**Hand-over: swing-arm vacuum loader for steel sheet**

I visited a builder of laser cutting machines. He wants to sell a loader with each machine, fitted by his own crew: a floor-standing swing arm that takes sheets off a stack by vacuum and lays them on the cutting table. He expects 120 a year.

**Sheets.** Steel, often oily, from 2500 x 1250 to 3000 x 1500 mm, up to 500 kg. Thin ones stick together, and two must never go up at once.

**Move.** Stack and table centres are 2.8 m apart. The sheet must land parallel to the way it lay, within half a degree. Stacks start 200 mm above the floor and end at 1 m; the table is at 900 mm. The sheet must travel at 1.1 m or higher. One sheet every three minutes is enough.

**Site.** Indoors, with cutting dust, on a concrete floor that may be a degree out of level. The foot, with its connections, gets a 900 mm square. Nothing may stand higher than 2.7 m, because a crane passes over. His truck limits the loader to 900 kg without a sheet.

**Supply.** His cabinet holds the controls. It gives 230 V, with 1.2 kW rated for the drives, and 24 V. Air is at 6 bar.

**Safety.** The grip must meet EN 13155. A sheet must stay held, and the arm must stay up, when power or air fails.

**Price.** He will pay about 15,000 euros, so it must cost us no more than 10,000 to make.

**Our means.** We have the usual machine shop, saws, welding, sheet-metal work and a paint line. Foundries, forges, plastics moulders, extruders, gear cutters, heat treaters and the trade catalogues are all within reach.

## Design

**What the load asks of the arm**

Two sheet centres 2.8 m apart can be served by an 1800 mm arm that swings 120 degrees: 2 x 1800 x sin 60 = 3118 mm. A full sheet weighs 4.9 kN. I estimate the cup frame at 140 kg and the boom with its hood at 170 kg, centred about 1 m out. The moment at the swing axis is then (640 x 1.8 + 170 x 1.0) x 9.81 = 13 kN m. A floor one degree out of level makes the loaded arm want to swing with 13 000 x sin 1° = 227 N m.

**Lift the whole arm, or only the sheet?**

A lifting mast at the arm's tip would leave the boom at a fixed height. With the sheet at 1.1 m, half a metre of frame below the boom, 0.9 m of stroke and 0.4 m of guide, its top would stand at 2.9 m. The crane passes at 2.7. So the boom rides on a carriage on the column, and the highest point is the lift gearbox at 2405 mm.

The column is two 250 x 100 x 4 box posts with the lift screw between them. The payload makes 4905 N x 2.185 m = 10.7 kN m, which leans the two posts enough to lower the head about 5 mm with the carriage at the top. Posts 150 deep would be 3.5 times softer. The boom is a welded box 403 deep, with 4 mm sides and 5 mm top and bottom. Thin closed boxes also hold the weight: 10 mm post walls and doubled boom plates would add some 215 kg to an estimated 715 and break the 900 kg limit.

**Guides that are pushed sideways**

With the boom at its far end the moment across the column is about (640 x 1.67 + 170 x 0.93) x 9.81 = 12 kN m. The upper and lower guide blocks are 436 mm apart, so each block takes about 14 kN sideways. Screw friction should not carry that. Each size 35 rail therefore lies in a groove between 3 mm shoulders, and jack screws press the far blocks against their own shoulder. Grooves and block seats are milled after welding.

**Lifting with 600 W**

Payload and moving parts, about 930 kg, need 9.1 kN. A 600 W servo, a 15:1 worm gearbox, a 1:1 bevel gearbox and a 40 x 10 ball screw give 1.91 x 15 x 2π / 0.010 x 0.65 = 11.7 kN at 33 mm/s. A trapezoidal screw, at about 0.35 efficiency against 0.9, would leave 4.6 kN.

A ball screw runs back under load, so the motor has a spring brake. The load asks at most 9100 x 0.010 / 2π / 15 = 0.97 N m of it, and it holds 3.2. The coupling between gearboxes stands between brake and load, so it is all metal. The screw hangs from its upper bearings and is loaded in tension. Past each end of the 1100 mm stroke a limit switch trips at 2 mm, a rubber buffer meets at 7 and steel stops at 15.

**Swinging it**

A two-stage planetary gearbox of 100:1 on the pivot would give the same servo 191 N m, less than the floor's slope can ask; a third stage would reach the torque, but at a higher price. Instead a ball screw actuator pushes the boom from the side. Through a 70:22 belt and a 32 x 8 screw it gives 1.91 x 70/22 x 2π / 0.008 x 0.87 = 4150 N. Its lever is 162 mm at the far end and 477 mm at most, so the torque runs from 670 to 1980 N m. The lever is shortest where the boom must stop. There the drive has to creep, and a second switch starts the creep 25 degrees before each limit. A polyurethane ring on each side of the nut is the hard stop. It takes 100 J, about what the loaded boom holds at 15 degrees a second. At full motor speed the far end's short lever would make that 126 / 162 = 0.78 rad/s, or 44 degrees a second, and some 700 J. So the creep may be at most a third of the full motor speed. The ring can't stop a boom that fails to slow down there; how to guard against that has to be worked out before release.

The boom turns on two 32012 taper roller bearings on a 60 mm spindle, held by two lugs of the carriage.

**Keeping the sheet parallel**

A third servo at the head would exceed the 1.2 kW and add a drive to the price. A tie rod between two equal 340 mm cranks does the work without power, and the frame hangs on a 320 mm slewing ring. At the near end the rod's centre passes 340 x cos 52 = 209 mm from the head axis. That leaves 22 mm between the 54 mm tube and the ring; with 300 mm cranks they would touch. The tube has right- and left-hand threads, so turning it sets the heading with both pins in.

**Gripping, and taking only one sheet**

Fifteen 200 mm nitrile cups stand oil. Inside the lip's contact ring, 186 mm across, each holds 0.02717 m² x 55 kPa = 1.49 kN, so together 22.4 kN, or 4.6 times the sheet. They cover 1100 x 2040 mm, inside the smallest sheet. Sprung stems give 25 mm for uneven stacks.

Lifting all cups level would pull a stuck sheet up with the first. So the last row hangs on levers and guide links. A 63 mm air cylinder raises these three cups 52 mm and tilts them 5 degrees, which bends the sheet's end away from the stack. The lines of levers and links meet at sheet level, so the cups draw in with the bending sheet.

A check valve, a bistable grip valve and an 8 litre reservoir keep the vacuum when air or power fails. A gauge and a battery-backed alarm at -45 kPa warn of its loss.

**Making 120 a year**

At this volume and price, casting patterns and moulds don't pay. Plates are laser cut, posts and beams sawn from stock box section, and both welded. The weldments' seats and bores for bearings, guides, ball nut, ring and pins are machined after welding. Bearing blocks, trunnion and belt case are milled from solid; shafts, pins and sleeves are turned. Guides, screws, gearboxes, bearings, cups and valves are catalogue parts, and both axes use the same servo.

**Cables, dust and air**

Leads climb the column in a 42 mm conduit and reach the carriage through a drag chain of 23 links. Air and one control cable enter the boom through its root cover with a slack loop for the swing. Vacuum goes down through the slewing ring. Two pleated bellows keep dust off the rails and screw.

**Putting it together and keeping it running**

The column is welded, milled, painted and anchored with twelve M20 bolts. Rails and blocks follow, then the lift screw, which is lined up by its own nut, and the carriage. The boom is set between the lugs and the spindle dropped in. Then come actuator, cup frame, tie rod and hood. A hatch in the column's back reaches the lift nut's grease nipple.

**Check against the brief**

- Payload 500 kg: drive and grip met; 11.7 kN rated against 9.5 with guide friction, and 4.6 times the weight at the cups. The strength of boom, spindle, carriage and their welds isn't shown and has to be worked out.
- Sheet sizes: met; the cups fit inside 2500 x 1250. The ends of a thin 3 m sheet hang free and will droop.
- Transfer 2.8 m: met, 3118 mm.
- Parallel within 0.5 degree: to be tested. At the far end the tie rod's lever is only 340 x cos 68 = 127 mm, so length error and play together must stay under 1.1 mm.
- Heights: stack and table met; cup lips go from 140 to 1240 mm. Travel at 1.1 m leaves 1240 - 1100 = 140 mm for droop; whether the ends of a thin 3 m sheet keep within that must be calculated once the builder names his thinnest.
- Foot: met, 740 x 767 mm with the plug, which leaves 133 of the 900 mm for the cabinet's connector.
- Height 2.7 m: met, 2405 mm.
- Mass 900 kg: to be tested by weighing; the estimate is 715 kg, but about 370 for the column and 430 for the moving parts would make 800.
- Supply: met, 2 x 600 = 1200 W rated at 230 V, all that the cabinet gives; brakes, valves and switches run on 24 V, ejector and cylinder on the 6 bar air.
- Three minutes: to be tested. From the lowest stack, lifting and lowering take 2 x (900 + 200) / 33 = 67 s and two swings at least 14, which leaves some 100 s for creeping and gripping.
- Sloping floor: met, 670 N m at the worst place against 227.
- EN 13155: holding force met, 3.7 times the weight even at the alarm's -45 kPa, against the 2 it asks; reservoir time and alarm to be tested. The cup frame's strength at two and three times the load is still to be calculated and tested.
- Held on power or air failure: brakes and check valve provided; to be tested.
- One sheet at a time: missed; no sensor detects a second sheet, so this rests on the peeling alone, which is still to be tested on oily stock. A second sheet held only by oil can fall, so before release the loader needs a double-sheet sensor that stops the lift when it finds two. Three things have to be worked out: its range, for which the builder must name his thinnest and thickest sheets; a sprung holder that keeps it on the sheet while the cups give their 25 mm; and its wiring, since the six sockets in the hood and the control cable's nine signal cores are all taken.
- Dust: bellows fitted; to be tested.
- Cost 10,000 euros: not costed. The passive head, shared servo and laser-cut weldments serve it, but suppliers' prices and shop hours must be added up before release.
- Fitting by his own crew: open; we must settle what leaves our shop assembled, then try the rest with them.

The weakest point is the swing's far end. There the loaded boom's inertia at the motor is, by estimate, some fifty times the rotor's own. I accept slow stops there for a simple side actuator, but a sheet of half a ton that stops slowly can crush someone. Before release the sweep therefore needs a fence with a gate that stays locked until the boom stands still, and that keeps both drives off while it is open. That need is missed. The fence's line has to be worked out with the builder, because it must enclose the stack and the sheet's whole path, meet his cutting table and let new stacks in; so has the wiring of the gate's lock and switches to his cabinet. The model still lacks both this fence and the double-sheet sensor.

design.py (build123d, millimetres) builds the pieces and their assembly, and ends with product, the parts list, where each made piece names the folder of its shop programs. Its other words: bodies: what moves as one, the first standing still; joins: how the copies of a body hold; joints: a tree, each at 0 in the pose drawn; stops: copies that meet at the end of a range; loops: pins that close a linkage; couples: gears, screws, belts and cables; springs: their two ends; cables: drawn only; order: each copy with the way it comes from, and how far; show: about six seconds of the product at work; stands: false if it is held, hung or bolted down; mounted: what a wall, door or bench holds; slings: cloth or cord fast to two bodies; carries: the load of its use; yearly: how many are made in a year; spec: the ratings, loads, sizes and flows of such a product; drives: what moves each axis; tools: tool points with their payload; unit: two parts of one bought reducer or screw. Part 1 of 5:

FILE: design.py
"""Swing arm vacuum sheet loader, 500 kg: column, lifting carriage, swinging boom and a frame of fifteen vacuum cups."""

from math import acos, atan2, cos, degrees, dist, hypot, pi, radians, sin, tan

from build123d import *


# ---------------------------------------------------------------- Axes
PIVOT_X = -360  # swing axis, ahead of the column
REACH = 1800  # swing axis to head axis
SWING = 22
SWING_ENDS = (-68, 52)  # 60 degrees each way about the middle of the transfer
HEADING = 32  # the frame's heading, which the tie rod keeps
CUP_Z = 940  # cup lips above the floor; heights on boom and frame count from them
LIFT_DOWN, LIFT_UP = 800, 300  # the working stroke
SWITCH_TRIP, LIFT_OVERRUN, BUFFER_SQUEEZE = 2, 7, 8  # beyond it a limit switch trips and the buffer is met, which gives so much to the steel stops
PEEL = 25  # turn of the separator's levers; its cups rise 52
STEM_STROKE = 25
PITCH = {3: 0.5, 4: 0.7, 5: 0.8, 6: 1, 8: 1.25, 10: 1.5, 12: 1.75}
TAP_DRILL = {3: 2.5, 4: 3.3, 5: 4.2, 6: 5, 8: 6.8, 10: 8.5, 12: 10.2}
CLEAR = {3: 3.4, 4: 4.5, 5: 5.5, 6: 6.6, 8: 9, 10: 11, 12: 13.5}
PX, NX, PY, NY, UP, DOWN = (1, 0, 0), (-1, 0, 0), (0, 1, 0), (0, -1, 0), (0, 0, 1), (0, 0, -1)
BOTH = (-1, 1)

# ---------------------------------------------------------------- Column
BASE, BASE_T = 740, 20
ANCHOR_D, ANCHOR_FAR, ANCHOR_NEAR = 22, 310, 205  # M20 floor anchors
ANCHORS = [(i * a, j * b) for a, b in ((ANCHOR_FAR, ANCHOR_FAR), (ANCHOR_FAR, ANCHOR_NEAR), (ANCHOR_NEAR, ANCHOR_FAR)) for i in BOTH for j in BOTH]
COLUMN_H, HEAD_PLATE_T = 2400, 10
POST_TOP = COLUMN_H - HEAD_PLATE_T
POST_D, POST_W, POST_WALL, POST_Y = 250, 100, 4, 100  # two box posts with the lift screw between them
SCREW_X = 25
POST_FRONT, POST_BACK = SCREW_X - POST_D / 2, SCREW_X + POST_D / 2
COLUMN_HALF, CHANNEL = POST_Y + POST_W / 2, 2 * POST_Y - POST_W
BACK_X, BACK_T = 132, 8  # plate that closes the channel
HATCH_Z, HATCH, HATCH_COVER, HATCH_BOLT = 1605, (56, 170), (90, 214, 2), (36, 97)  # to grease the lift nut and gauge its safety nut
HATCH_BOLTS = [(i * HATCH_BOLT[0], HATCH_Z + j * HATCH_BOLT[1]) for i in BOTH for j in BOTH]
GUARD_X, GUARD_BACK, GUARD_T = -180, -80, 4
APRON_X, APRON_TOP, APRON_T, APRON_LIP = -155, 465, 4, -190
GUSSET_L, GUSSET_H, GUSSET_TIP, GUSSET_T, GUSSET_HOLE, GUSSET_HOLE_AT = 170, 435, 45, 8, 90, (75, 85)
LEDGE_L, LEDGE_H, LEDGE_T = 180, 20, 10  # carries a bearing block
VENT_D = 6
SWITCH_LANES, SWITCH_Z = (-162, -136), ((1060, 1105), (1700, 1655))  # limit and slow-down switch for each end of the lift, each pair in its own lane
SWITCH_FACE, SWITCH_GAP = -149, 2
LIFT_DOG, LIFT_DOG_T, DOG_ARM_T = 20, 6, 5
CLIP_X, CONDUIT_X, CONDUIT_D, CLIP_Z = 100, 130, 42, (710, 1075, 1350)
CONDUIT_Y = -COLUMN_HALF - CONDUIT_D / 2 - 2
SHELF_X, SHELF_Z, SHELF_OUT, SHELF_LIP, SHELF_T = (-40, 135), 1600, 305, 50, 4
GLAND_AT, GLAND_D, GLAND_BORE = (100, -195), 50, 38
PLUG_AT, PLUG_D, AIR_AT, AIR_D = (55, -335), 50, (120, -345), 16  # the cabinet's lead and the air line are coupled beyond the base's edge
PLUG_CLIP_Y, PLUG_CLIP_X, BASE_TAP = -358, (19, 138), 10
SHELF_EARTH, FORK_EARTH, MOTOR_EARTH, LUG_L = (70, -280), (-315, -250), (90, -53), 18
CHAIN_X, CHAIN_Y, CHAIN_W, CHAIN_H, CHAIN_PITCH, CHAIN_BEND, CHAIN_PIN_D, CHAIN_PIN_Z = -125, -255, 70, 44, 60, 30, 14, 1370
CHAIN_LINKS = (7, 6, 10)  # down from the carriage, round the loop, up to the shelf
CHAIN_R = CHAIN_PITCH / 2 / sin(radians(CHAIN_BEND / 2))
CHAIN_HOLE, CHAIN_BOLT_Y = 40, 29
CHAIN_WAYS = {  # each lead's place in the chain, outward and across, and its diameter
    "motor": (-9, -7, 10), "encoder": (0.5, -14, 6), "air": (9, -7, 8), "control": (0, 3, 9), "carriage earth": (14.5, 3.5, 4), "actuator earth": (-14.5, 3.5, 4),
    "switch 1": (-10, 10.5, 4), "switch 2": (-3.5, 14.5, 4), "switch 3": (3.5, 14.5, 4), "switch 4": (10, 10.5, 4)}

# ---------------------------------------------------------------- Lift (size 35 rails, 40 x 10 ball screw)
RAIL_W, RAIL_H, RAIL_PITCH, RAIL_HOLES, RAIL_END, RAIL_Z, RAIL_X = 34, 29, 80, 22, 20, 528, -119
RAIL_L = (RAIL_HOLES - 1) * RAIL_PITCH + 2 * RAIL_END
RAIL_BOLTS = [RAIL_END + k * RAIL_PITCH for k in range(RAIL_HOLES)]
PAD_W, PAD_T, PAD_SHOULDER, PAD_TAP = 80, POST_FRONT - RAIL_X, 3, 15  # wide enough to bear close to the post's side walls
BLOCK_W, BLOCK_L, BLOCK_H, BLOCK_BOLTS, BLOCK_Z = 70, 138, 55, (50, 72), (1420, 1856)
BLOCK_SIDE = POST_Y - BLOCK_W / 2
# The swung boom pushes each rail and block both ways, so the rails and the near blocks lie between two milled shoulders,
# and jack screws press the far blocks against their outer one. The rails are set against the inner shoulders, the blocks against the outer
SHOULDER_PLAY = 0.1
SHEAR_BAR, SHEAR_END, JACK_Z, JACK_TAP = (54, 60, 25), 44, 16, 26
HEX_HEADS = {5: (8, 3.5), 12: (18, 7.5)}  # ISO 4017: across flats, height
DRIVE_Z = 2285  # axis of the worm gearbox's output
MOUNT_X, MOUNT_Z, MOUNT_T, MOUNT_BORE = (-115, 135), 2170, 15, 66
WORM_X, WORM_HALF, WORM_T, WORM_CENTRES, WORM_NECK = (-140, 105), 120, 120, 90, 40
WORM_BOLTS = [(x, y) for x in (-120, 85) for y in (-98, 98)]
SHAFT_HOLE, SHAFT_TIP_Y = 64, 21
SIGHT_D, SIGHT_Y = 40, 18  # plugged hole in the near post's back, to look at the coupling and grease it
PINION_SHAFT_L, PINION_COLLAR = 53, (26, 3)
# The coupling lies between the brake and the load, so it is all metal
COUPLING_D, COUPLING_HUB, COUPLING_GAP, TENON = 55, 25, 20, (13, 8)  # Oldham coupling: the two gearboxes may stand 3 out of line
SHAFT_STEPS = ((20, COUPLING_HUB), (30, 36), (44, 8), (34.98, 123))  # diameter and length, from the coupling outward
SHAFT_L = sum(length for _, length in SHAFT_STEPS)
SHAFT_KEYS = ((6, 20, 3.5, 12, 20), (10, 70, 5, 132, 34.98))  # DIN 6885: width, length, depth, middle, on diameter
KEY_PRESS = 0.02  # seats are P9
PINION_KEYS = [(6, 20, 3.5, middle, 20) for middle in (12, PINION_SHAFT_L - 12)]
BEVEL, BEVEL_BOLT = 90, 36
CAP_T, THRUST_OPENING = 20, 54
THRUST_TOP = DRIVE_Z - BEVEL / 2 - CAP_T
# The screw is lined up by its own nut: with the carriage at each end, that block is shimmed to the back plate (1 to 5, in tenths) and tightened in its slots.
BLOCK_SHIM, BLOCK_SLOT, BLOCK_WASHER = 3, 15, (10.5, 20, 2)
BEARING_SHIM = 1  # under each bearing pair, chosen so that the cover nips the outer rings by 0.02 to 0.05
THRUST_X, THRUST_W, THRUST_H, THRUST_BORE, THRUST_DEPTH = (-85, BACK_X - BLOCK_SHIM - SCREW_X), 94, 50, 62, 32 + BEARING_SHIM
THRUST_BOLT_Y, BUFFER_X, BUFFER_L, STOP_Y = 25, -67, 60, 30
SEAT_Z, SEAT_T, SEAT_W, SEAT_END, LIFT_NUT_D, LIFT_NUT_PCD = 1600, 18, 90, 50, 63, 78  # nut to DIN 69051
LIFT_NUT_BOLTS = [(i * LIFT_NUT_PCD / 2 * cos(radians(a)), LIFT_NUT_PCD / 2 * sin(radians(a))) for i in BOTH for a in (-45, -15, 15, 45)]
FOOT_TOP = SEAT_Z - LIFT_DOWN - LIFT_OVERRUN - BUFFER_L
BRACKET_TOP = THRUST_TOP - THRUST_H - BUFFER_L - LIFT_OVERRUN - LIFT_UP
BRACKET_T, BRACKET_ROOF_T, BRACKET_ROOF_X, WEB_T, WEB_Y = 18, 10, -20, 8, 33
BRACKET_BOLTS = [(y, z) for y in (-18, 18) for z in (1650, 1770)]
SERVO, SERVO_PILOT, SERVO_PCD, SERVO_SHAFT, SERVO_L = 80, 70, 90, 19, 170  # IEC size 80 servo flange
SERVO_BOLTS = [(i * SERVO_PCD / 2 * cos(pi / 4), j * SERVO_PCD / 2 * sin(pi / 4)) for i in BOTH for j in BOTH]
BELLOWS_X, BELLOWS_W, BELLOWS_FRAME, BELLOWS_BOLT_X, BELLOWS_BOLT_Y = (-183, -151), 292, 5, -174, (-110, 0, 110)
BELLOWS_FRAME_W = 268  # the steel frames on the carriage pass the switches at over three times their range
PLEATS = (22, 27)  # upper and lower; the upper one's pitch is closer, so that pleats of this depth span the stroke

# ---------------------------------------------------------------- Carriage
CARRIAGE_Z, CARRIAGE_W, CARRIAGE_T = (1345, 1940), 280, 20
CARRIAGE_BACK = RAIL_X - BLOCK_H
CARRIAGE_FRONT = CARRIAGE_BACK - CARRIAGE_T
LAND_T, LAND_Y = 5, (SHOULDER_PLAY - BLOCK_SIDE, BLOCK_SIDE - 3)  # what stays of the plate's back when the seats are milled
OUTER_LAND_Y = BLOCK_SIDE + BLOCK_W
FLANGE_SEAT_Z = (SEAT_Z - 5, BRACKET_TOP + 5)
CARRIAGE_TOOLING = [(-35, 1480), (35, 1480), (-35, 1835), (0, 1915)]  # hold the carriage while its seats are milled
GREASE_AT, GREASE_PITCH, GREASE_BOLT, GREASE_BLOCK_T = (POST_Y, 1580), 16, 40, 15  # four nipples feed the guide blocks
GREASE_WAYS = [(k - 1.5) * GREASE_PITCH for k in range(4)]
COVER_BOLT_X, FRAME_BOLT_X = CARRIAGE_FRONT + 7, CARRIAGE_FRONT + 5.5  # in its edges, for the pivot cover and the bellows' frames
CARRIAGE_BOLTS = [(i * POST_Y + j * BLOCK_BOLTS[0] / 2, z + k * BLOCK_BOLTS[1] / 2) for z in BLOCK_Z for i in BOTH for j in BOTH for k in BOTH]
LUG_T, LOWER_LUG_Z, UPPER_LUG_Z, LUG_NOSE, LUG_ROOT = 20, 1405, 1855, 50, 240
LUG_BACK = CARRIAGE_FRONT - PIVOT_X
COVER_FRONT, COVER_CHAMFER, COVER_T, COVER_BOLT_Z = -120, 88, 3, (1868, 1922)
RIB_L, RIB_H, RIB_T, RIB_Y = 95, 55, 10, 30
SPINDLE_D, SPINDLE_HEAD_D, SPINDLE_THREAD, SPINDLE_FLAT = 60, 70, 50, 30
KEEPER, KEEPER_T, KEEPER_BOLTS = (32, 80), 6, [(-46, -24), (-46, 24)]
DOG_R, DOG_X, DOG_W, DOG_T, DOG_SLOT, DOG_LEAD = 86, (62, 94), 24, 6, 11, 18  # two slotted dogs set the swing limits
DOG_BOLTS = [(69, i * 14) for i in BOTH]
SLOW_DOWN = 25  # degrees before each limit, a second switch holds the drive to a creep
SWING_SWITCHES = [(DOG_R * cos(radians(turn)), DOG_R * sin(radians(turn)))
                  for turn in sorted(end + i * (DOG_LEAD - early) for i, end in zip(BOTH, SWING_ENDS) for early in (0, SLOW_DOWN))]
LUG_CABLE_AT, LUG_CABLE_D = (128, -100), 24
LUG_TOOLING = [(110, -60), (110, 60)]  # hold the carriage while its lugs are bored
CRANK = 340  # both cranks of the tie rod point along -y
TRUNNION = (-320, -475)
FORK_T, FORK_Z, FORK_END, FORK_ROOT_Y, FORK_WEB_T = 12, 1430, -440, -70, 8
HOUSING_X, HOUSING_W, HOUSING_H, BUSH_FLANGE, BUSH_D = (-35, 25), 84, 140, 1.5, 23
FORK_GAP = HOUSING_H + 2 * BUSH_FLANGE + 1
ACTUATOR_Z = FORK_Z + FORK_T + BUSH_FLANGE + 0.1 + HOUSING_H / 2  # the trunnion rests on the lower bush
FORK_TOP = FORK_Z + 2 * FORK_T + FORK_GAP

# ---------------------------------------------------------------- Boom (x from the head axis toward the root)
BOOM_Z, BOOM_TOP, BOOM_T, ROOT_R, TAPER = 492, 895, 5, 100, 1.9
SIDE_T = 4
TIP_T, TIP_X, HOOD_HALF, TIP_HOLE = 20, (-197, 330), 170, 120
TIP_TOP = BOOM_Z + TIP_T
SIDE_ENDS = (-1935, -1526, -1473)  # along the side from the root: foot and top of its slanted end, step behind the tip plate
SIDE_TOE = 25  # under the hood the sides run on past the slewing ring's screws
TOP_X, BULKHEAD_X, DIAPHRAGM_X = 279, 300, (900, 1640)  # bulkhead and diaphragms
CABLE_Z = 600
TAPER_D, TAPER_W, SEAL_W = 95, 23, 10  # 32012 taper roller bearings
HUB_D, HUB_BORE, HUB_SEAT, HUB_SEAT_L, HUB_Z = 114, 86, TAPER_D - 0.05, 35, (487, 905)
HUB_WEB_TOP = 690  # webs carry the sides' load into the hub, below the cables
ROOT_COVER_T, ROOT_COVER_LAP, ROOT_BOLT_S, ROOT_BOLT_Z = 2, 60, -40, (520, 650, 725, 795, 865)
ROOT_SLOT_Z, ROOT_SLOT_H, ROOT_SLOT_HALF = 740, 50, 80  # cables enter here
LUG_S, LUG_OUT, LUG_PAD, LUG_PAD_T, CHEEK_T, CHEEK_R, CHEEK_BASE = -1480, 84, (130, 84), 8, 15, 26, (-70, 40)
LUG_FRAME_X, LUG_FRAME_T, LUG_FRAME_TOP, LUG_FRAME_DIP = (254, 356), 8, 625, (70, 565)  # cross frames behind both ends of the cheeks
HUB_NIPPLE_TURN = -75  # reached through the root cover's slot
HOOD_T, HOOD_BAND, HOOD_TOP, HOOD_BROW, HOOD_BACK, HOOD_FOOT, HOOD_FLANGE = 2, 600, 1008, -60, 291, 172, 28
HOOD_BOLT_Y, HOOD_BOLT_Z, HOOD_REAR_Y, HOOD_REAR_X, LAMP_Z = (-135, -45, 45, 135), 535, (-110, 0, 110), 308, 572
ALARM_AT = (-55, 950)  # in the hood's rear wall
HOOD_BAR = (320, 40, 12)  # takes the hood's front screws
TANK_D, TANK_L, TANK_Z, TANK_OFF, TANK_BOLTS = 200, 290, 760, 106, [(y, z) for y in (-70, 70) for z in (-112, 112)]
DECK_Z, DECK_T, DECK_L, DECK_HALF, DECK_FOOT, DECK_HOLE = 560, 4, 270, 116, 146, 70
DECK_BOLTS = [(x, y) for x in (-100, 100) for y in (-136, 136)]
UNITS = {  # middle on the deck, foot's length along x, and its width
    "Regulator": (-88, -85, 80, 44), "Pilot valves": (45, -85, 130, 50), "Ejector": (55, 88, 140, 36),
    "Grip valve": (-78, 88, 90, 44), "Vacuum filter": (-88, 5, 80, 44), "Sensor box": (88, 0, 76, 100)}
UNIT_FOOT = 4
UNIT_BOLTS = [(x + i * (length / 2 - 7), y) for x, y, length, _ in UNITS.values() for i in BOTH]

# ---------------------------------------------------------------- Swing actuator (x from the trunnion toward the boom)
SWING_BEARING_D, SWING_BEARING_W, HOUSING_OPENING = 52, 15, 46  # two 7205
CASE_Y, CASE_H, CASE_T, CASE_FLOOR, CASE_CORNER = (-66, 165), 140, 35, 11, 8
CASE_POCKET, CASE_RELIEF = (118, 50), (24, 3)  # round the two pulleys, and under the motor's shaft
CASE_SLOT = (8, 24)  # in its outer end, to see the belt
CASE_THROUGH = [(y, z) for y in (-32, 32) for z in (-60, 60)]
CASE_TAPPED = [(150, -52), (150, 52)]
# The belt's ratio and the screw's lead keep the screw below the whirling speed of the drawn-out actuator.
BELT_CENTRES, PULLEY_TEETH, PULLEY_W, PULLEY_GAP, PULLEY_FLANGE = 108.2, (22, 70), 21, 1.5, 40  # HTD 460-5M-15
MOTOR_PLATE_T, BELT_TAKE_UP = 10, 3  # the plate slides on slots to tension the belt
MOTOR_PLATE_X = HOUSING_X[1] + CASE_T
RING_X = MOTOR_PLATE_X + MOTOR_PLATE_T
# A buffer ring lies on each side of the nut: one floats on the screw, the other is bonded to the guide piston
# Each takes 100 J in 13 mm at 15 kN; the loaded boom and the rotor hold 95 J at full speed, and the brake alone stops them in 10 mm.
BUFFER_RING, RING_FLOAT = (33, 52, 40), 140
RING_L = BUFFER_RING[2]
OVERRUN = (3, 6)  # from each end of the swing to its ring; the limit switch trips within it
RING_ROOM = RING_L + OVERRUN[1]
SWING_LEAD, SWING_NUT_D, SWING_NUT_PCD, SWING_NUT_FLANGE, SWING_NUT_L, SWING_NUT_SINK = 8, 50, 65, 14, 60, 8.5  # 32 x 8 nut, flange to DIN 69051
BOSS_D, BOSS_L, BOSS_SEAT, PUSH_D, PUSH_WALL, PUSH_CAP_T = 80, 70, SWING_NUT_L - SWING_NUT_FLANGE, 65, 3, 10
PUSH_BORE = PUSH_D - 2 * PUSH_WALL
PUSH_FLANGE_D, PUSH_FLANGE_L, PUSH_SOCKET, PUSH_PCD, PUSH_SPIGOT = 84, 30, 10, 72, 3
PUSH_BOLTS = [(PUSH_PCD / 2 * sin(radians(a)), i * PUSH_PCD / 2 * cos(radians(a))) for i in BOTH for a in (-40, 0, 40)]
PISTON, TIP_D, TIP_L = (20.05, PUSH_BORE - 0.4, 16), 20, 25  # guides the screw's tip in the push tube
TONGUE_L, TONGUE_T, TONGUE_R, TONGUE_BORE, LUG_SLEEVE_D = 45, 20, 28, 36, 32
CHEEK_Z = TONGUE_T / 2 + 3  # room for the boom's sag
TRUNNION_PIN_D, TRUNNION_SINK, TRUNNION_THREAD_L = 20, 8, 16

# ---------------------------------------------------------------- Tie rod
# The thread at the head is left-handed: turning the tube sets its length with both pins in
TIE_D, TIE_WALL, TIE_Z = 54, 3, 461
ROD_END_L, ROD_END_BALL, STUD_X, STUD_THREAD_L, STUD_COLLAR, STUD_SPIGOT = 94, 31, 58, 57, 8, 25
TIE_L = REACH - 2 * (STUD_X + STUD_THREAD_L + STUD_COLLAR)
PIN_D, PIN_L, PIN_THREAD_L, PIN_PITCH, PIN_HEAD, PIN_AF, PIN_SPACER = 25, 55, 35, 1.5, 10, 36, 13.5
LINK_WASHER = (21, 37, 3)
RELIEF_L = 3  # groove between a thread and its shoulder

# ---------------------------------------------------------------- Hanger and cup frame (x across the sheet, y along it)
RING_D, RING_SPLIT, RING_BORE, RING_H, RING_PCD = 320, 250, 180, 65, (286, 212)
RING_SEAT = 2.5  # each ring is centred in a seat that is milled after welding
RING_BOLTS = [[(d / 2 * cos(radians(22.5 + 45 * k)), d / 2 * sin(radians(22.5 + 45 * k))) for k in range(8)] for d in RING_PCD]
RING_Z = BOOM_Z + RING_SEAT - RING_H
BEAM, BEAM_WALL, BEAM_X, BEAM_Y, BEAM_Z, BEAM_CAP_T = 80, 3, 230, (-972, 720), 215, 3
BEAM_TOP = BEAM_Z + BEAM
HANGER_T, HANGER_R, HANGER_EAR, HANGER_HOLE, HANGER_TUBE, HANGER_WALL = 15, 170, 36, 110, 140, 4
HANGER_BASE, HANGER_BASE_T, HANGER_ACCESS, HANGER_BAR = (2 * BEAM_X + BEAM, 440), 10, 24, (20, 10)
HANGER_FOOT = BEAM_TOP + HANGER_BASE_T
HANGER_Z = RING_Z + RING_SEAT - HANGER_T
HANGER_H = HANGER_Z - HANGER_FOOT
FIN_FOOT, FIN_TOP, FIN_T, FIN_HOLE = 140, 90, 8, 54
HANGER_BOLT_Y, CLEAT_Y, CLEAT_BOLT, CLEAT, CLEAT_T, CLEAT_BOLT_Z = (-190, -150, 150, 190), 170, 38, (100, 45), 6, 272
ARM, ARM_WALL, LONG_ARM_L, SHORT_ARM_L = 50, 3, 1100, 1000
LONG_ARM_Y, SHORT_ARM_Y, SEPARATOR_Y = (-935, -430), (260, 570), 795
ARM_Y = LONG_ARM_Y + SHORT_ARM_Y
ARM_Z = BEAM_Z - ARM
CRUSH_D = {8: 14, 10: 16}  # tubes welded through the box sections, round each bolt
STRAP_T, STRAP_BOLT, STRAP_FOOT = 4, 66, 80
LINER, LINER_X, LINER_ROOM = (12, 44, 4), 27, 3.2  # two rubber strips in each strap, squeezed a fifth, grip the beam
CUP_X, CUP_D, CUP_H, STEM_OFF = (-450, 0, 450), 200, 36, 55
HOLDER_W, HOLDER_T, HOLDER_BACK, U_BOLT_HALF = 44, 6, 42, 29
HOLDER_Z = ARM_Z - HOLDER_T
SLEEVE_Z, SLEEVE_TOP, SLEEVE_D, SLEEVE_THREAD, SLEEVE_THREAD_Z = 118, 192, 28, 22, 142
STEM_D, STEM_NECK, STEM_BORE, STEM_SHOULDER, STEM_FOOT, STEM_TIP = 16, 10, 5, 140, 20, 16  # foot: M12 into the cup
STEM_SEAT, CUP_TAP = CUP_H + 1.5, 22  # on a DIN 7603 sealing ring
SPRING_D, SPRING_WIRE, SPRING_L, SPRING_FREE, SPRING_COILS, SPRING_POCKET = 14, 1.2, 45, 50, 8, 14.5  # inside the sleeve
VALVE_PORT = (30, 232)
# The separator's arm hangs by two posts on levers and guide links. Their lines meet at the level of the sheet, so its cups
# rise, tilt 5 degrees and draw in 4.5, as the sheet does when it bends: they don't skid.
HINGE, POST_PIN = (675, 265), (SEPARATOR_Y, 315)  # y and z of a lever's pins
GUIDE_PINS = ((670, 205), (SEPARATOR_Y, 245))  # and of a guide link's
ROD_PIN, CYLINDER_PIN, PEEL_POST_TOP = (828, 357), (605, 340), 329
LEVER_TUBE_AT, LEVER_TUBE = (848, 318), (32, 4)  # ties the four levers together
STAY_AT, STAY_D = (752, 231), 12  # ties each pair of guide links, between the beam's end and the post
LEVER_T, LEVER_R, GUIDE_R, LEVER_IN, HINGE_D, HINGE_SLEEVE, HINGE_BUSH, EYE_W = 8, 20, 14, 42, 12, 20, (14, 15), 30
HINGE_GRIP = 2 * (LEVER_IN + LEVER_T) + 0.8
CYLINDER_BORE, CYLINDER_STROKE, CYLINDER_CAP = 63, 40, 77
UNION_Z, UNION_PORT, NEAR_UNIONS, FAR_UNIONS = 258, 24, ((-1, -355), (-1, 400), (1, 420)), ((-1, -318), (-1, 400))
WAND_Y, WAND_STRAP, WAND_BOLT_Z, WAND_SWITCH_Z = 5, (30, 72, 270), (228, 256), (86, 116)
MANIFOLD_Y, MANIFOLD_BOLT = -95, 62  # under the hanger
GAUGE_Y, GAUGE_D, GAUGE_BOLT = 0, 63, 39  # on the far beam
SHEET, SHEET_END = (1500, 2500, 4), -1280


def on(x, y, z, up=UP, along=None):
    """A place whose z points along up."""
    return Location(Plane((x, y, z), along or (PY if up[0] else PX), up))


def spot(place, x=0, y=0, z=0):
    return tuple((place * Pos(x, y, z)).position)


def way(place, direction):
    return tuple(Vector(spot(place, *direction)) - place.position)


def half_width(x):
    """Half the boom's outside width at x."""
    return ROOT_R / cos(radians(TAPER)) + (REACH - x) * tan(radians(TAPER))


def root(swing=SWING):
    return Pos(PIVOT_X, 0, CUP_Z) * Rot(0, 0, swing)


def lug_pin(swing=SWING):
    return spot(root(swing) * Rot(0, 0, TAPER), LUG_S, -ROOT_R - LUG_OUT, ACTUATOR_Z - CUP_Z)


def actuator(swing=SWING):
    """Length and direction from the trunnion to the boom's lug."""
    x, y, _ = lug_pin(swing)
    return hypot(x - TRUNNION[0], y - TRUNNION[1]), degrees(atan2(y - TRUNNION[1], x - TRUNNION[0])) % 360


def bearing(a, b):
    return degrees(atan2(b[1] - a[1], b[0] - a[0]))


def levered(pin, peel=PEEL):
    """Where a pin of the levers lies when they have turned."""
    return tuple(Vector(HINGE) + (Vector(pin) - Vector(HINGE)).rotate(Axis.Z, peel))[:2]


def peeled(peel=PEEL):
    """How far the separator's arm and its guide links have turned."""
    (pivot, pin), top = GUIDE_PINS, levered(POST_PIN, peel)
    post, link, span = dist(POST_PIN, pin), dist(pivot, pin), dist(top, pivot)
    corner = lambda a, b, opposite: degrees(acos((a * a + b * b - opposite * opposite) / (2 * a * b)))
    return (bearing(top, pivot) + corner(post, span, link) - bearing(POST_PIN, pin),
            bearing(pivot, top) - corner(link, span, post) - bearing(pivot, pin))


WORLD = Location()
ROOT = root()
NEAR_SIDE, FAR_SIDE = ROOT * Rot(0, 0, TAPER), ROOT * Rot(0, 0, -TAPER)
HEAD = ROOT * Pos(-REACH, 0, 0)
FRAME = HEAD * Rot(0, 0, HEADING - SWING)
PIVOT = Pos(PIVOT_X, 0, 0)
TIE = Pos(PIVOT_X, -CRANK, CUP_Z + TIE_Z) * Rot(0, 0, 180 + SWING)
EAR = (-CRANK * sin(radians(HEADING)), -CRANK * cos(radians(HEADING)))
ACTUATOR_L, ACTUATOR_TURN = actuator()
ACTUATOR = Pos(*TRUNNION, ACTUATOR_Z) * Rot(0, 0, ACTUATOR_TURN)
PUSH_END = TONGUE_L + PUSH_CAP_T + PUSH_FLANGE_L - PUSH_SOCKET  # from the tube's end to the lug's pin
PUSH_L = round(actuator(SWING_ENDS[1])[0] - RING_X - RING_ROOM - SWING_NUT_L - PUSH_END)
PUSH_X = ACTUATOR_L - PUSH_END - PUSH_L
BOSS_X, NUT_X = PUSH_X - BOSS_SEAT, PUSH_X - SWING_NUT_L
PUSH_CAP_X = ACTUATOR_L - TONGUE_L - PUSH_CAP_T
PUSH_OUT, PUSH_IN = (abs(actuator(end)[0] - ACTUATOR_L) for end in SWING_ENDS)
SWING_SCREW_END = round(PUSH_X + PUSH_OUT + OVERRUN[0] + RING_L)
SWING_NUT_BOLTS = [(SWING_NUT_PCD / 2 * sin(radians(a)), i * SWING_NUT_PCD / 2 * cos(radians(a))) for i in BOTH for a in (-45, 0, 45)]
WORM = on(SCREW_X, -COLUMN_HALF - MOUNT_T, DRIVE_Z, NY)
WORM_INPUT = WORM * on(-WORM_CENTRES, -WORM_HALF - WORM_NECK, WORM_T / 2, PY)
SWING_MOTOR = ACTUATOR * on(RING_X, BELT_CENTRES, 0, NX, DOWN)
PINION_SHAFT = on(SCREW_X, -SHAFT_TIP_Y, DRIVE_Z, NY)
SHAFT = PINION_SHAFT * Pos(0, 0, PINION_SHAFT_L + COUPLING_GAP)
SPINDLE_Z = (LOWER_LUG_Z - 22, LOWER_LUG_Z + 3, CUP_Z + HUB_Z[1] - HUB_SEAT_L + TAPER_W, UPPER_LUG_Z + LUG_T + 15)  # tip, two shoulders, top
SPACER_L = CUP_Z + HUB_Z[0] + HUB_SEAT_L - TAPER_W - LOWER_LUG_Z - LUG_T
CYLINDER = FRAME * Pos(-BEAM_X, *CYLINDER_PIN) * Rot(bearing(CYLINDER_PIN, ROD_PIN), 0, 0) * on(0, 0, 0, PY)
CYLINDER_L = dist(CYLINDER_PIN, ROD_PIN)

# Sections of the folded pieces: one face of the sheet, with the metal to its left.
APRON_PATH = [(APRON_X + APRON_T, BASE_T), (APRON_X + APRON_T, APRON_TOP), (APRON_LIP, APRON_TOP)]
SHELF_PATH = [(-COLUMN_HALF, SHELF_Z), (-SHELF_OUT, SHELF_Z), (-SHELF_OUT, SHELF_Z - SHELF_LIP)]
COVER_PATH = [(LUG_BACK + CARRIAGE_T - 1, -CARRIAGE_W / 2), (COVER_FRONT + COVER_CHAMFER, -CARRIAGE_W / 2), (COVER_FRONT, COVER_CHAMFER - CARRIAGE_W / 2)]
COVER_PATH += [(x, -y) for x, y in COVER_PATH[::-1]]
HOOD_PATH = [(TIP_X[0] + HOOD_T, TIP_TOP), (TIP_X[0] + HOOD_T, HOOD_BAND), (HOOD_BROW + HOOD_T, HOOD_TOP - HOOD_T), (HOOD_BACK - HOOD_T, HOOD_TOP - HOOD_T),
             (HOOD_BACK - HOOD_T, BOOM_TOP), (HOOD_BACK + HOOD_FLANGE, BOOM_TOP)]
DECK_PATH = [(-DECK_FOOT, TIP_TOP), (-DECK_HALF, TIP_TOP), (-DECK_HALF, DECK_Z - DECK_T), (DECK_HALF, DECK_Z - DECK_T), (DECK_HALF, TIP_TOP), (DECK_FOOT, TIP_TOP)]
STRAP_PATH = [(-STRAP_FOOT, 0), (-BEAM / 2 - 0.5, 0), (-BEAM / 2 - 0.5, BEAM + LINER_ROOM)]
STRAP_PATH += [(-x, y) for x, y in STRAP_PATH[::-1]]

# ---------------------------------------------------------------- Features
LOW, HIGH = (Align.CENTER, Align.CENTER, Align.MIN), (Align.CENTER, Align.CENTER, Align.MAX)


def grid(points, z):
    """Places on a face that looks up."""
    return [Pos(x, y, z) for x, y in points]


def circles(points, d):
    with Locations(*points):
        Circle(d / 2, mode=Mode.SUBTRACT)


def slots(points, length, width, turn=0):
    with Locations(*points):
        SlotOverall(length, width, turn, mode=Mode.SUBTRACT)


def panel(x0, x1, y0, y1, radius=0, mode=Mode.ADD):
    with Locations(((x0 + x1) / 2, (y0 + y1) / 2)):
        if radius:
            RectangleRounded(abs(x1 - x0), abs(y1 - y0), radius, mode=mode)
        else:
            Rectangle(abs(x1 - x0), abs(y1 - y0), mode=mode)


def outline(*corners, mode=Mode.ADD):
    """A polygon; a corner (x, y, r) is rounded."""
    with BuildSketch() as shape:
        Polygon(*[corner[:2] for corner in corners], align=None)
        for x, y, radius in (corner for corner in corners if len(corner) == 3):
            fillet(shape.vertices().sort_by_distance((x, y, 0))[0], radius)
    add(shape.sketch, mode=mode)


def touch(point, centre, radius, side):
    """Where a line from point touches a circle."""
    dx, dy = point[0] - centre[0], point[1] - centre[1]
    turn = atan2(dy, dx) + side * acos(radius / hypot(dx, dy))
    return centre[0] + radius * cos(turn), centre[1] + radius * sin(turn)


def nosed(corners, centre, radius):
    """An outline that runs anticlockwise through corners and closes round a circle."""
    first, last = touch(corners[-1], centre, radius, 1), touch(corners[0], centre, radius, -1)
    away = Vector(centre) * 2 - Vector(corners[0]) - Vector(corners[-1])
    with BuildSketch() as shape:
        with BuildLine():
            Polyline(last, *corners, first)
            ThreePointArc(first, Vector(centre) + away.normalized() * radius, last)
        make_face()
    add(shape.sketch)


def beside(path, t):
    """The other face of a folded sheet."""
    normals = [Vector(a[1] - b[1], b[0] - a[0]).normalized() for a, b in zip(path, path[1:])]
    return [tuple(Vector(p) + (a + b) * (t / (1 + a.dot(b))))[:2] for p, a, b in zip(path, normals[:1] + normals, normals + normals[-1:])]


def folded(path, t):
    """The section of a sheet, folded at an inside radius of one thickness."""
    left = [(b[0] - a[0]) * (c[1] - b[1]) > (b[1] - a[1]) * (c[0] - b[0]) for a, b, c in zip(path, path[1:], path[2:])]
    other = beside(path, t)
    outline(path[0], *[(*p, 2 * t if turn else t) for p, turn in zip(path[1:], left)], path[-1],
            other[-1], *[(*p, t if turn else 2 * t) for p, turn in zip(other[1:], left)][::-1], other[0])


def holes(places, d, depth):
    with Locations(*places):
        Cylinder(d / 2, depth, align=HIGH, mode=Mode.SUBTRACT)


def pierced(sets, t):
    for places, d in sets:
        holes(places, d, t)


def tapped(places, d, depth):
    """Blind threads, drilled three pitches deeper."""
    core, drilled = TAP_DRILL[d], depth + 3 * PITCH[d]
    holes(places, d, depth)
    holes(places, core, drilled)
    with Locations(*[place * Pos(0, 0, -drilled) for place in places]):
        Cone(0, core / 2, 0.3 * core, align=HIGH, mode=Mode.SUBTRACT)


def block(x0, x1, y0, y1, z0, z1, mode=Mode.ADD):
    with Locations(((x0 + x1) / 2, (y0 + y1) / 2, (z0 + z1) / 2)):
        Box(abs(x1 - x0), abs(y1 - y0), abs(z1 - z0), mode=mode)


def rod(d, z0, z1, place=WORLD, mode=Mode.ADD):
    with Locations(place * Pos(0, 0, z0)):
        Cylinder(d / 2, z1 - z0, align=LOW, mode=mode)


def turned(*profile, place=WORLD, mode=Mode.ADD):
    """Revolves (diameter, z) corners about z."""
    with BuildPart() as body:
        with BuildSketch(Plane.XZ):
            Polygon(*[(d / 2, z) for d, z in profile], align=None)
        revolve(axis=Axis.Z)
    add(place * body.part, mode=mode)


def groove(d, z0, z1):
    turned((d, z0), (2 * d, z0), (2 * d, z1), (d, z1), mode=Mode.SUBTRACT)


def hexagon(af, z0, z1, mode=Mode.ADD):
    with BuildPart() as body:
        with BuildSketch(Plane.XY.offset(z0)):
            RegularPolygon(af / 2, 6, major_radius=False)
        extrude(amount=z1 - z0)
    add(body.part, mode=mode)


def box_section(w, h, wall):
    RectangleRounded(w, h, 2 * wall)
    RectangleRounded(w - 2 * wall, h - 2 * wall, wall, mode=Mode.SUBTRACT)


def keyway(width, reach, z0, z1, place=WORLD):
    """A hub's keyway, toward +x."""
    with Locations(place):
        block(0, reach, -width / 2, width / 2, z0, z1, Mode.SUBTRACT)


def key_seat(width, length, depth, middle, d):
    """A shaft's key seat, toward +x."""
    with BuildPart() as seat:
        with BuildSketch(Plane((d / 2 - depth, 0, middle), UP, PX)):
            SlotOverall(length, width - KEY_PRESS)
        extrude(amount=depth)
    add(seat.part, mode=Mode.SUBTRACT)


# ---------------------------------------------------------------- Made pieces: column
BASE_TAPS = grid([(x, PLUG_CLIP_Y) for x in PLUG_CLIP_X], BASE_T)


def make_base_plate():
    with BuildPart() as piece:
        with BuildSketch():
            RectangleRounded(BASE, BASE, 5)
            circles(ANCHORS, ANCHOR_D)
        extrude(amount=BASE_T)
        tapped(BASE_TAPS, 4, BASE_TAP)
    return piece.part


def make_gusset():
    with BuildPart() as piece:
        with BuildSketch():
            outline((0, 0), (GUSSET_L, 0), (GUSSET_L, 15), (GUSSET_TIP, GUSSET_H, 20), (0, GUSSET_H))
            circles([GUSSET_HOLE_AT], GUSSET_HOLE)
        extrude(amount=GUSSET_T)
    return piece.part


POST_L = POST_TOP - BASE_T
POST_VENT = [on(0, -POST_W / 2, APRON_TOP, NY)]
SHAFT_WAY = [on(0, -POST_W / 2, DRIVE_Z - BASE_T, NY)]
SIGHT_HOLE = on(POST_D / 2, SIGHT_Y, DRIVE_Z - BASE_T, PX)
CLIP_HOLES = [on(CLIP_X - SCREW_X, -POST_W / 2, z - BASE_T, NY) for z in CLIP_Z]
PAD_DRILLINGS = [on(-POST_D / 2, 0, RAIL_Z + z - BASE_T, NX) for z in RAIL_BOLTS]  # the rail pad's tap drill runs on through the post's wall


def make_far_post():
    with BuildPart() as piece:
        with BuildSketch():
            box_section(POST_D, POST_W, POST_WALL)
        extrude(amount=POST_L)
        holes(POST_VENT, VENT_D, POST_WALL)
        holes(PAD_DRILLINGS, TAP_DRILL[8], POST_WALL)
    return piece.part


def make_near_post():
    with BuildPart() as piece:
        with BuildSketch():
            box_section(POST_D, POST_W, POST_WALL)
        extrude(amount=POST_L)
        holes(SHAFT_WAY, SHAFT_HOLE, POST_W)
        holes([SIGHT_HOLE], SIGHT_D, POST_WALL)
        holes(CLIP_HOLES, 4, POST_WALL)
        holes(PAD_DRILLINGS, TAP_DRILL[8], POST_WALL)
    return piece.part


THRUST_BOLTS = [(i * THRUST_BOLT_Y, top - THRUST_H / 2) for top in (THRUST_TOP, FOOT_TOP) for i in BOTH]


def make_back_plate():
    with BuildPart() as piece:
        with BuildSketch():
            panel(-CHANNEL / 2, CHANNEL / 2, BASE_T, POST_TOP)
            slots(THRUST_BOLTS, BLOCK_SLOT, CLEAR[10])
            with Locations((0, HATCH_Z)):
                RectangleRounded(*HATCH, 12, mode=Mode.SUBTRACT)
            circles(HATCH_BOLTS, 5)
        extrude(amount=BACK_T)
    return piece.part


def make_hatch_cover():
    with BuildPart() as piece:
        with BuildSketch():
            with Locations((0, HATCH_Z)):
                RectangleRounded(*HATCH_COVER[:2], 5)
            circles(HATCH_BOLTS, CLEAR[5])
        extrude(amount=HATCH_COVER[2])
    return piece.part


def make_ledge():
    with BuildPart() as piece:
        with BuildSketch():
            panel(-LEDGE_L / 2, LEDGE_L / 2, -LEDGE_H, 0)
        extrude(amount=LEDGE_T)
    return piece.part


def make_head_plate():
    with BuildPart() as piece:
        with BuildSketch():
            outline((GUARD_X - 6, -COLUMN_HALF), (POST_BACK, -COLUMN_HALF, 8), (POST_BACK, COLUMN_HALF, 8), (GUARD_X - 6, COLUMN_HALF))
            circles([(BELLOWS_BOLT_X, y) for y in BELLOWS_BOLT_Y], CLEAR[5])
        extrude(amount=HEAD_PLATE_T)
    return piece.part


GUARD_EDGE = [(GUARD_X, COLUMN_H), (GUARD_X, BASE_T + GUSSET_H), (APRON_X, BASE_T + GUSSET_H), (APRON_X, BASE_T), (GUARD_BACK, BASE_T)]
GUARD_SWITCHES = [(x, z) for x, pair in zip(SWITCH_LANES, SWITCH_Z) for z in pair]


def make_far_guard():
    with BuildPart() as piece:
        with BuildSketch():
            outline(*GUARD_EDGE, (GUARD_BACK, COLUMN_H))
        extrude(amount=GUARD_T)
    return piece.part


def make_near_guard():
    with BuildPart() as piece:
        with BuildSketch():
            outline(*GUARD_EDGE, (GUARD_BACK, MOUNT_Z - 1), (MOUNT_X[0] - 1, MOUNT_Z - 1), (MOUNT_X[0] - 1, COLUMN_H))
            circles(GUARD_SWITCHES, 12)
        extrude(amount=GUARD_T)
    return piece.part


APRON_HOLES = [([on(BELLOWS_BOLT_X, APRON_TOP, y, PY) for y in BELLOWS_BOLT_Y], CLEAR[5])]


def make_apron():
    with BuildPart() as piece:
        with BuildSketch():
            folded(APRON_PATH, APRON_T)
        extrude(amount=COLUMN_HALF, both=True)
        pierced(APRON_HOLES, APRON_T)
    return piece.part


PAD_HOLES = grid([(x, 0) for x in RAIL_BOLTS], PAD_T)
PAD_GROOVE = (-RAIL_W / 2 - SHOULDER_PLAY, RAIL_W / 2)  # outer and inner shoulder


def make_rail_pad():
    with BuildPart() as piece:
        block(0, RAIL_L, -PAD_W / 2, PAD_W / 2, 0, PAD_T + PAD_SHOULDER)
        block(0, RAIL_L, *PAD_GROOVE, PAD_T, PAD_T + PAD_SHOULDER, Mode.SUBTRACT)
        holes(PAD_HOLES, TAP_DRILL[8], PAD_T)
        holes(PAD_HOLES, 8, PAD_TAP)
    return piece.part


def make_gearbox_pad():
    with BuildPart() as piece:
        with BuildSketch():
            panel(MOUNT_X[0] - SCREW_X, MOUNT_X[1] - SCREW_X, MOUNT_Z - DRIVE_Z, COLUMN_H - DRIVE_Z, 3)
            circles([(0, 0)], MOUNT_BORE)
            circles(WORM_BOLTS, 10)
        extrude(amount=MOUNT_T)
    return piece.part


CHAIN_FIXED_X, CHAIN_MOVING_X = CHAIN_X + CHAIN_R, CHAIN_X - CHAIN_R
SHELF_HOLES = [([on(CHAIN_Y, SHELF_Z, CHAIN_FIXED_X, PY)], CHAIN_HOLE), ([on(CHAIN_Y + i * CHAIN_BOLT_Y, SHELF_Z, CHAIN_FIXED_X, PY) for i in BOTH], CLEAR[6]),
               ([on(GLAND_AT[1], SHELF_Z, GLAND_AT[0], PY)], GLAND_D + 0.5), ([on(SHELF_EARTH[1], SHELF_Z, SHELF_EARTH[0], PY)], CLEAR[6])]


def make_chain_shelf():
    with BuildPart() as piece:
        with BuildSketch(Plane.XY.offset(SHELF_X[0])):
            folded(SHELF_PATH, SHELF_T)
        extrude(amount=SHELF_X[1] - SHELF_X[0])
        pierced(SHELF_HOLES, SHELF_T)
    return piece.part


# ---------------------------------------------------------------- Made pieces: lift drive
BEVEL_BOLTS = [(i * BEVEL_BOLT, j * BEVEL_BOLT) for i in BOTH for j in BOTH]
THRUST_REAR = [on(THRUST_X[1], i * THRUST_BOLT_Y, -THRUST_H / 2, PX) for i in BOTH]
THRUST_TAP, STOP_TAPS = 24, [(BUFFER_X, i * STOP_Y) for i in BOTH]


def make_bearing_block():
    with BuildPart() as piece:
        block(*THRUST_X, -THRUST_W / 2, THRUST_W / 2, -THRUST_H, 0)
        turned((0, 0), (THRUST_BORE + 1, 0), (THRUST_BORE, -0.5), (THRUST_BORE, -THRUST_DEPTH), (THRUST_OPENING, -THRUST_DEPTH),
               (THRUST_OPENING, -THRUST_H), (0, -THRUST_H), mode=Mode.SUBTRACT)
        tapped(grid(BEVEL_BOLTS, 0), 8, THRUST_TAP)
        holes([Pos(BUFFER_X, 0, 0)], 10, THRUST_H)
        holes(grid(STOP_TAPS, 0), 12, THRUST_H)
        tapped(THRUST_REAR, 10, THRUST_TAP)
    return piece.part


def make_block_shim():
    with BuildPart() as piece:
        with BuildSketch():
            RectangleRounded(THRUST_W, THRUST_H, 2)
            circles([(i * THRUST_BOLT_Y, 0) for i in BOTH], CLEAR[10])
        extrude(amount=BLOCK_SHIM)
    return piece.part


def make_bearing_cap():
    with BuildPart() as piece:
        with BuildSketch():
            RectangleRounded(THRUST_W, THRUST_W, 6)
            circles([(0, 0)], THRUST_OPENING)
            circles(BEVEL_BOLTS, CLEAR[8])
        extrude(amount=CAP_T)
    return piece.part


def pinion_profile():
    """One half; both ends are alike."""
    d, (collar, width) = SHAFT_STEPS[0][0] - 0.02, PINION_COLLAR
    return [(d - 2, 0), (d, 1), (d, (PINION_SHAFT_L - width) / 2), (collar, (PINION_SHAFT_L - width) / 2)]


def make_pinion_shaft():
    with BuildPart() as piece:
        turned((0, 0), *pinion_profile(), *[(d, PINION_SHAFT_L - z) for d, z in pinion_profile()[::-1]], (0, PINION_SHAFT_L))
        for seat in PINION_KEYS:
            key_seat(*seat)
    return piece.part


SHAFT_TAP = 22


def shaft_profile():
    (tip, a), (body, b), (collar, c), (seat, _) = SHAFT_STEPS
    tip -= 0.02
    return [(tip - 2, 0), (tip, 1), (tip, a), (body - 1, a), (body, a + 0.5), (body, a + b), (collar, a + b), (collar, a + b + c),
            (seat, a + b + c), (seat, SHAFT_L - 1), (seat - 2, SHAFT_L)]


def make_drive_shaft():
    with BuildPart() as piece:
        turned((0, 0), *shaft_profile(), (0, SHAFT_L))
        tapped([Pos(0, 0, SHAFT_L)], 10, SHAFT_TAP)
        for seat in SHAFT_KEYS:
            key_seat(*seat)
    return piece.part


END_WASHER_D, END_WASHER_T = 48, 6


def make_end_washer():
    with BuildPart() as piece:
        with BuildSketch():
            Circle(END_WASHER_D / 2)
            circles([(0, 0)], CLEAR[10])
        extrude(amount=END_WASHER_T)
    return piece.part


BRACKET_X = CARRIAGE_BACK + BRACKET_T


def make_nut_seat():
    with BuildPart() as piece:
        with BuildSketch():
            outline((BRACKET_X - SCREW_X, -SEAT_W / 2), (SEAT_END, -SEAT_W / 2, 6), (SEAT_END, SEAT_W / 2, 6), (BRACKET_X - SCREW_X, SEAT_W / 2))
            circles([(0, 0)], LIFT_NUT_D)
            circles(LIFT_NUT_BOLTS, 8)
        extrude(amount=SEAT_T)
    return piece.part


def make_nut_web():
    height = BRACKET_TOP - BRACKET_ROOF_T - SEAT_Z - SEAT_T
    with BuildPart() as piece:
        with BuildSketch():
            outline((BRACKET_X, 0), (SCREW_X + SEAT_END - 8, 0), (SCREW_X + SEAT_END - 8, 25, 10), (BRACKET_ROOF_X, height), (BRACKET_X, height))
        extrude(amount=WEB_T)
    return piece.part


def make_nut_roof():
    with BuildPart() as piece:
        with BuildSketch():
            panel(BRACKET_X, BRACKET_ROOF_X, -SEAT_W / 2, SEAT_W / 2)
        extrude(amount=BRACKET_ROOF_T)
    return piece.part


def make_nut_flange():
    with BuildPart() as piece:
        with BuildSketch():
            panel(-SEAT_W / 2, SEAT_W / 2, SEAT_Z, BRACKET_TOP)
            circles(BRACKET_BOLTS, 12)
        extrude(amount=BRACKET_T)
    return piece.part

# ---------------------------------------------------------------- Made pieces: carriage
BELLOWS_TAPS = [on(y, z, FRAME_BOLT_X - CARRIAGE_FRONT, up) for z, up in zip(CARRIAGE_Z, (NY, PY)) for y in BELLOWS_BOLT_Y]
COVER_TAPS = [on(i * CARRIAGE_W / 2, z, COVER_BOLT_X - CARRIAGE_FRONT, (i, 0, 0)) for i in BOTH for z in COVER_BOLT_Z]
EDGE_TAP = 13
GREASE_HOLES, GREASE_TAPS = ([(GREASE_AT[0], GREASE_AT[1] + z) for z in heights] for heights in (GREASE_WAYS, (-GREASE_BOLT, GREASE_BOLT)))
GREASE_HOLE_D = 8


def make_carriage_plate():
    with BuildPart() as piece:
        with BuildSketch():
            panel(-CARRIAGE_W / 2, CARRIAGE_W / 2, *CARRIAGE_Z)
            circles(CARRIAGE_BOLTS, CLEAR[8])
            circles(BRACKET_BOLTS, CLEAR[12])
            circles(GREASE_HOLES, GREASE_HOLE_D)
            circles(GREASE_TAPS, 5)
        extrude(amount=CARRIAGE_T)
        with BuildSketch(Plane.XY.offset(CARRIAGE_T)):
            for end, seat in zip(CARRIAGE_Z, FLANGE_SEAT_Z):
                panel(*LAND_Y, end, seat)
                for side in BOTH:
                    panel(side * OUTER_LAND_Y, side * CARRIAGE_W / 2, end, seat)
        extrude(amount=LAND_T)
        holes(grid(CARRIAGE_TOOLING, CARRIAGE_T + LAND_T), CLEAR[8], CARRIAGE_T + LAND_T)
        tapped(BELLOWS_TAPS, 5, EDGE_TAP)
        tapped(COVER_TAPS, 6, EDGE_TAP)
    return piece.part


JACK_TAPS = [on(SHEAR_END, i * JACK_Z, SHEAR_BAR[2] / 2, PX) for i in BOTH]


def make_shear_bar():
    length, width, height = SHEAR_BAR
    with BuildPart() as piece:
        block(SHEAR_END - length, SHEAR_END, -width / 2, width / 2, 0, height)
        tapped(JACK_TAPS, 12, JACK_TAP)
    return piece.part


def make_dog_arm():
    with BuildPart() as piece:
        with BuildSketch():
            panel(CARRIAGE_BACK + LAND_T, SWITCH_LANES[1] + LIFT_DOG / 2, -LIFT_DOG / 2, LIFT_DOG / 2)
        extrude(amount=DOG_ARM_T)
    return piece.part


def make_lift_dog():
    with BuildPart() as piece:
        with BuildSketch():
            RectangleRounded(LIFT_DOG, LIFT_DOG, 2)
        extrude(amount=LIFT_DOG_T)
    return piece.part


def make_upper_lug():
    half, front = CARRIAGE_W / 2 - 1, COVER_FRONT + 1
    with BuildPart() as piece:
        with BuildSketch():
            outline((LUG_BACK, -half), (LUG_BACK, half), (front + COVER_CHAMFER, half, 10), (front, half - COVER_CHAMFER, 10),
                    (front, COVER_CHAMFER - half, 10), (front + COVER_CHAMFER, -half, 10))
            circles([(0, 0)], SPINDLE_HEAD_D)
            circles([LUG_CABLE_AT], LUG_CABLE_D)
            circles(SWING_SWITCHES, 12)
            circles(KEEPER_BOLTS, 8)
        extrude(amount=LUG_T)
    return piece.part


def make_lower_lug():
    with BuildPart() as piece:
        with BuildSketch():
            nosed([(LUG_BACK, -LUG_ROOT / 2), (LUG_BACK, LUG_ROOT / 2)], (0, 0), LUG_NOSE)
            circles([(0, 0)], SPINDLE_D)
            circles(LUG_TOOLING, CLEAR[8])
        extrude(amount=LUG_T)
    return piece.part


def make_lug_rib():
    with BuildPart() as piece:
        with BuildSketch():
            outline((0, 0), (RIB_L, 0), (RIB_L, 8), (20, RIB_H), (0, RIB_H))
        extrude(amount=RIB_T / 2, both=True)
    return piece.part


FORK_CHAIN_BOLTS = [(CHAIN_MOVING_X, CHAIN_Y + i * CHAIN_BOLT_Y) for i in BOTH]
TIE_ANCHOR = (PIVOT_X, -CRANK)


def make_fork_plate():
    with BuildPart() as piece:
        with BuildSketch():
            outline((CARRIAGE_FRONT, FORK_ROOT_Y), (CARRIAGE_FRONT - 30, FORK_ROOT_Y, 10), (PIVOT_X - 42, 15 - CRANK, 45),
                    (TRUNNION[0] - 34, TRUNNION[1] - 40, 35), (TRUNNION[0] + 28, TRUNNION[1] - 40, 35), (CARRIAGE_FRONT, FORK_END))
            circles([TRUNNION], BUSH_D)
            circles([TIE_ANCHOR], PIN_D)
            circles([(CHAIN_MOVING_X, CHAIN_Y)], CHAIN_HOLE)
            circles(FORK_CHAIN_BOLTS, CLEAR[6])
            circles([FORK_EARTH], 6)
        extrude(amount=FORK_T)
    return piece.part


def make_fork_web():
    with BuildPart() as piece:
        with BuildSketch():
            panel(FORK_END, -CARRIAGE_W / 2, FORK_Z, FORK_TOP)
        extrude(amount=FORK_WEB_T)
    return piece.part


COVER_H = CARRIAGE_Z[1] - UPPER_LUG_Z
COVER_HOLES = [([on(COVER_BOLT_X - PIVOT_X, i * (CARRIAGE_W / 2 + COVER_T), z - UPPER_LUG_Z, (0, i, 0)) for i in BOTH for z in COVER_BOLT_Z], CLEAR[6])]


def make_cover_skirt():
    with BuildPart() as piece:
        with BuildSketch():
            folded(COVER_PATH, COVER_T)
        extrude(amount=COVER_H)
        pierced(COVER_HOLES, COVER_T)
    return piece.part


def make_cover_lid():
    rim = beside(COVER_PATH, COVER_T)
    with BuildPart() as piece:
        with BuildSketch():
            outline((LUG_BACK - 1, rim[0][1]), *[(*corner, 2 * COVER_T) for corner in rim[1:-1]], (LUG_BACK - 1, rim[-1][1]))
        extrude(amount=COVER_T)
    return piece.part


def spindle_profile():
    tip, step, shoulder, top = (z - SPINDLE_Z[0] for z in SPINDLE_Z)
    seat, head = SPINDLE_D - 0.03, SPINDLE_HEAD_D - 0.04
    return [(SPINDLE_THREAD - 3, tip), (SPINDLE_THREAD, tip + 1.5), (SPINDLE_THREAD, step), (seat - 2, step), (seat, step + 1), (seat, shoulder),
            (head - 2, shoulder), (head, shoulder + 1), (head, top - 1), (head - 2, top)]


SPINDLE_L, SPINDLE_FLAT_L = SPINDLE_Z[3] - SPINDLE_Z[0], SPINDLE_Z[3] - UPPER_LUG_Z - LUG_T + 1


def make_spindle():
    with BuildPart() as piece:
        turned((0, 0), *spindle_profile(), (0, SPINDLE_L))
        block(-SPINDLE_HEAD_D, -SPINDLE_FLAT, -SPINDLE_HEAD_D, SPINDLE_HEAD_D, SPINDLE_L - SPINDLE_FLAT_L, SPINDLE_L, Mode.SUBTRACT)
    return piece.part


def bush_profile(bore, d, length, edge=0.5):
    """Outside and inside of a plain ring with broken edges."""
    return ([(d - 2 * edge, 0), (d, edge), (d, length - edge), (d - 2 * edge, length)],
            [(bore + 2 * edge, 0), (bore, edge), (bore, length - edge), (bore + 2 * edge, length)])


def bush(bore, d, length, edge=0.5):
    outside, inside = bush_profile(bore, d, length, edge)
    with BuildPart() as piece:
        turned(*outside, *inside[::-1])
    return piece.part


SPINDLE_SPACER = (SPINDLE_D + 0.1, SPINDLE_HEAD_D - 0.04, SPACER_L)
SPINDLE_WASHER = (SPINDLE_THREAD + 1, 80, 6)


def make_spindle_spacer():
    return bush(*SPINDLE_SPACER)


def make_spindle_washer():
    with BuildPart() as piece:
        with BuildSketch():
            Circle(SPINDLE_WASHER[1] / 2)
            circles([(0, 0)], SPINDLE_WASHER[0])
        extrude(amount=SPINDLE_WASHER[2])
    return piece.part


def make_keeper():
    with BuildPart() as piece:
        with BuildSketch():
            panel(-SPINDLE_FLAT - 0.2 - KEEPER[0], -SPINDLE_FLAT - 0.2, -KEEPER[1] / 2, KEEPER[1] / 2, 3)
            circles(KEEPER_BOLTS, CLEAR[8])
        extrude(amount=KEEPER_T)
    return piece.part


# ---------------------------------------------------------------- Made pieces: boom
SIDE_TAPS = [(ROOT_BOLT_S, z) for z in ROOT_BOLT_Z]
HOOD_REAR = [(HOOD_REAR_X, y) for y in HOOD_REAR_Y]
TOP_TAPS = HOOD_REAR + [(REACH + x, y) for x, y in DOG_BOLTS]


def make_boom_side():
    foot, top, step = SIDE_ENDS
    with BuildPart() as piece:
        with BuildSketch():
            outline((foot, TIP_TOP), (step, TIP_TOP), (step, BOOM_Z + BOOM_T), (0, BOOM_Z + BOOM_T), (0, BOOM_TOP - BOOM_T), (top, BOOM_TOP - BOOM_T),
                    (foot, TIP_TOP + SIDE_TOE))
            circles(SIDE_TAPS, 4)
        extrude(amount=SIDE_T)
    return piece.part


def boom_plan(x):
    nosed([(x, half_width(x)), (x, -half_width(x))], (REACH, 0), ROOT_R)
    circles([(REACH, 0)], HUB_D + 0.2)
